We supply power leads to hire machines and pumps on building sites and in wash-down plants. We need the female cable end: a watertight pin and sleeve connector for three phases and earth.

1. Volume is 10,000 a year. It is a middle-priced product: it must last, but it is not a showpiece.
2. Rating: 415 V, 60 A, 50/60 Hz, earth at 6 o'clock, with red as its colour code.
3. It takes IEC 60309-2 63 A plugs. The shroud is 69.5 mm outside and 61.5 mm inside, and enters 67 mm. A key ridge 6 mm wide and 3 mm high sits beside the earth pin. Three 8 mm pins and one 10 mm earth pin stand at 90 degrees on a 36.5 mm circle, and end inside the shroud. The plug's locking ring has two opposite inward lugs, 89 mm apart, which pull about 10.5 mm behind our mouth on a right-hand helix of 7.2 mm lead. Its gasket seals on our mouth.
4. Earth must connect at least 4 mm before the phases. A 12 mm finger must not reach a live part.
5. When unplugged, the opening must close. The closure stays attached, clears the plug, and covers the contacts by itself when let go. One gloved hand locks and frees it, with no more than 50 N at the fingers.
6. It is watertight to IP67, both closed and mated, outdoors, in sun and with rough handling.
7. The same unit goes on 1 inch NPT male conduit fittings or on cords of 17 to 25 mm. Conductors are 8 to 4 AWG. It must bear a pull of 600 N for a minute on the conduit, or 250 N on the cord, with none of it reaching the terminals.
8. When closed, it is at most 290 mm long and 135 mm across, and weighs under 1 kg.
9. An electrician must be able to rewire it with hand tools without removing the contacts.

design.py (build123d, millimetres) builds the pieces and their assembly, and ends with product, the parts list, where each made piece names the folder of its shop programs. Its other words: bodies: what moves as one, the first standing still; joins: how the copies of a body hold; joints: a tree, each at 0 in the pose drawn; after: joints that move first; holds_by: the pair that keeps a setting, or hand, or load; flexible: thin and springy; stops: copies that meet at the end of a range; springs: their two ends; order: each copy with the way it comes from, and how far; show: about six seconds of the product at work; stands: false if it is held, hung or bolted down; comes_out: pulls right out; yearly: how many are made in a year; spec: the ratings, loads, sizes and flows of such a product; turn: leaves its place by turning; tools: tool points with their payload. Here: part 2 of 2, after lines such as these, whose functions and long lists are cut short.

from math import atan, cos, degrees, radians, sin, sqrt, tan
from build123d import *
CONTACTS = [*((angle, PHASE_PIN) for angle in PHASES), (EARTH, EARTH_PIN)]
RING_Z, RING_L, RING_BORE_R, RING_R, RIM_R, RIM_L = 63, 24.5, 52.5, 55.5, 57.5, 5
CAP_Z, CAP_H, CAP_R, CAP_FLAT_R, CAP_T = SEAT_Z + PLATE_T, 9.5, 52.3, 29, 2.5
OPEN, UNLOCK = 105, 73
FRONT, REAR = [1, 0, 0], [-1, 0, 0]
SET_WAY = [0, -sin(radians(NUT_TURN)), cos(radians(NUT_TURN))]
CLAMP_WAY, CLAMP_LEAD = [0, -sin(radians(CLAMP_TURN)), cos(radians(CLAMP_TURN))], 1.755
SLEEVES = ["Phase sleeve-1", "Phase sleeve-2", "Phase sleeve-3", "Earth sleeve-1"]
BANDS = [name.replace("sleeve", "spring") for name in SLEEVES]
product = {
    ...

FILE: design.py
    "order": [
        {"put": ["Front housing-1"]},
        {"put": ["Bayonet collar-1"], "from": FRONT, "travel": 30},
        {"put": ["Contact carrier-1"], "from": FRONT, "travel": 85},
        *[step for k, (angle, _) in enumerate(CONTACTS) for step in (
            {"group": f"contact {k + 1}", "steps": [{"put": [SLEEVES[k]]}, {"put": [BANDS[k]], "from": FRONT, "travel": 15}]},
            {"put": [f"@contact {k + 1}"], "from": REAR, "travel": 75})],
        {"put": ["Carrier back-1"], "from": REAR, "travel": 35},
        {"put": ["Carrier screw-1"], "from": REAR, "travel": 50},
        *[{"put": [f"Terminal screw-{2 * k + 1}", f"Terminal screw-{2 * k + 2}"], "from": [0, round(cos(radians(angle))), round(sin(radians(angle)))], "travel": 25}
          for k, (angle, _) in enumerate(CONTACTS)],
        {"group": "lid", "steps": [{"put": ["Lid-1"]}, {"put": ["Lid gasket-1"], "from": REAR, "travel": 60}, {"put": ["Lid spring-1"], "from": REAR, "travel": 35}]},
        {"put": ["@lid"], "path": [[10, 0, 0], [0, 0, 110]]},
        {"put": ["Hinge pin-1"], "from": [0, -1, 0], "travel": 45},
        {"put": ["Locking ring-1"], "turn": {"at": [CAP_Z, 0, RIM_R], "axis": FRONT, "angle": UNLOCK - 1}, "from": FRONT, "travel": 35},
        {"put": ["Lid cap-1"], "from": FRONT, "travel": 15},
        {"put": ["Housing seal-1"], "from": REAR, "travel": 35},
        {"group": "clamp", "steps": [{"put": ["Clamp saddle-1"]}, {"put": ["Clamp strap-1"], "from": CLAMP_WAY, "travel": 15},
                                     {"put": ["Clamp screw-1", "Clamp screw-2"], "from": CLAMP_WAY, "travel": 40}]},
        {"put": ["@clamp"], "from": REAR, "travel": 35},
        {"put": ["Handle-1"], "from": REAR, "travel": 90},
        {"put": [f"Housing screw-{k}" for k in (1, 2, 3, 4)], "from": REAR, "travel": 40},
        {"put": ["Grommet-1"], "from": REAR, "travel": 45},
        {"put": ["Support washer-1"], "from": REAR, "travel": 15},
        {"put": ["Nut seal-1"], "from": REAR, "travel": 10},
        {"put": ["Compression nut-1"], "from": REAR, "travel": 20},  # nut and screws are turned in along these ways
        {"put": ["Set screw-1"], "from": SET_WAY, "travel": 15},
        {"group": "adapter", "steps": [{"put": ["Conduit adapter-1"]}, {"put": ["Adapter seal-1"], "from": FRONT, "travel": 10}]},
        {"put": ["@adapter"], "from": REAR, "travel": 10},
        {"put": ["Lock washer-1", "Lock washer-2"], "from": REAR, "travel": 10},
        {"put": ["Adapter screw-1", "Adapter screw-2"], "from": REAR, "travel": 30},
    ],
    "show": [
        {"move": {"ring": UNLOCK}, "seconds": 1.2},
        {"move": {"lid": OPEN}, "seconds": 2},
        {"move": {"lid": 0}, "seconds": 1.6},
        {"move": {"ring": 0}, "seconds": 1.2},
    ],
    "stands": False,
    "spec": {
        "mates": [["Front housing-1", "CEE 63 4 socket"], ["Conduit adapter-1", "1 NPT"]],
        "swap": {"pull": REAR, "grip": "Handle-1", "release": "ring", "live": False, "tools": False},  # the plug's own ring frees it, on the same ramps
        "volts": 415, "amps": 60, "hz": 60, "ka": 10, "watts_lost": 5, "ip": 67, "grams": 860,  # 10 kA only behind the supply's fuse, IP67 only when locked
        # The pull on the conduit is a proof load for one minute, not a lasting one
        "loads": [{"on": "Conduit adapter-1", "newtons": 670, "way": REAR}, {"on": "Contact carrier-1", "newtons": 275, "way": FRONT},
                  {"joint": "ring", "newton_metres": 5}, {"joint": "lid", "newtons": 50}, {"on": "Clamp saddle-1", "newtons": 275, "way": REAR}],
    },
}
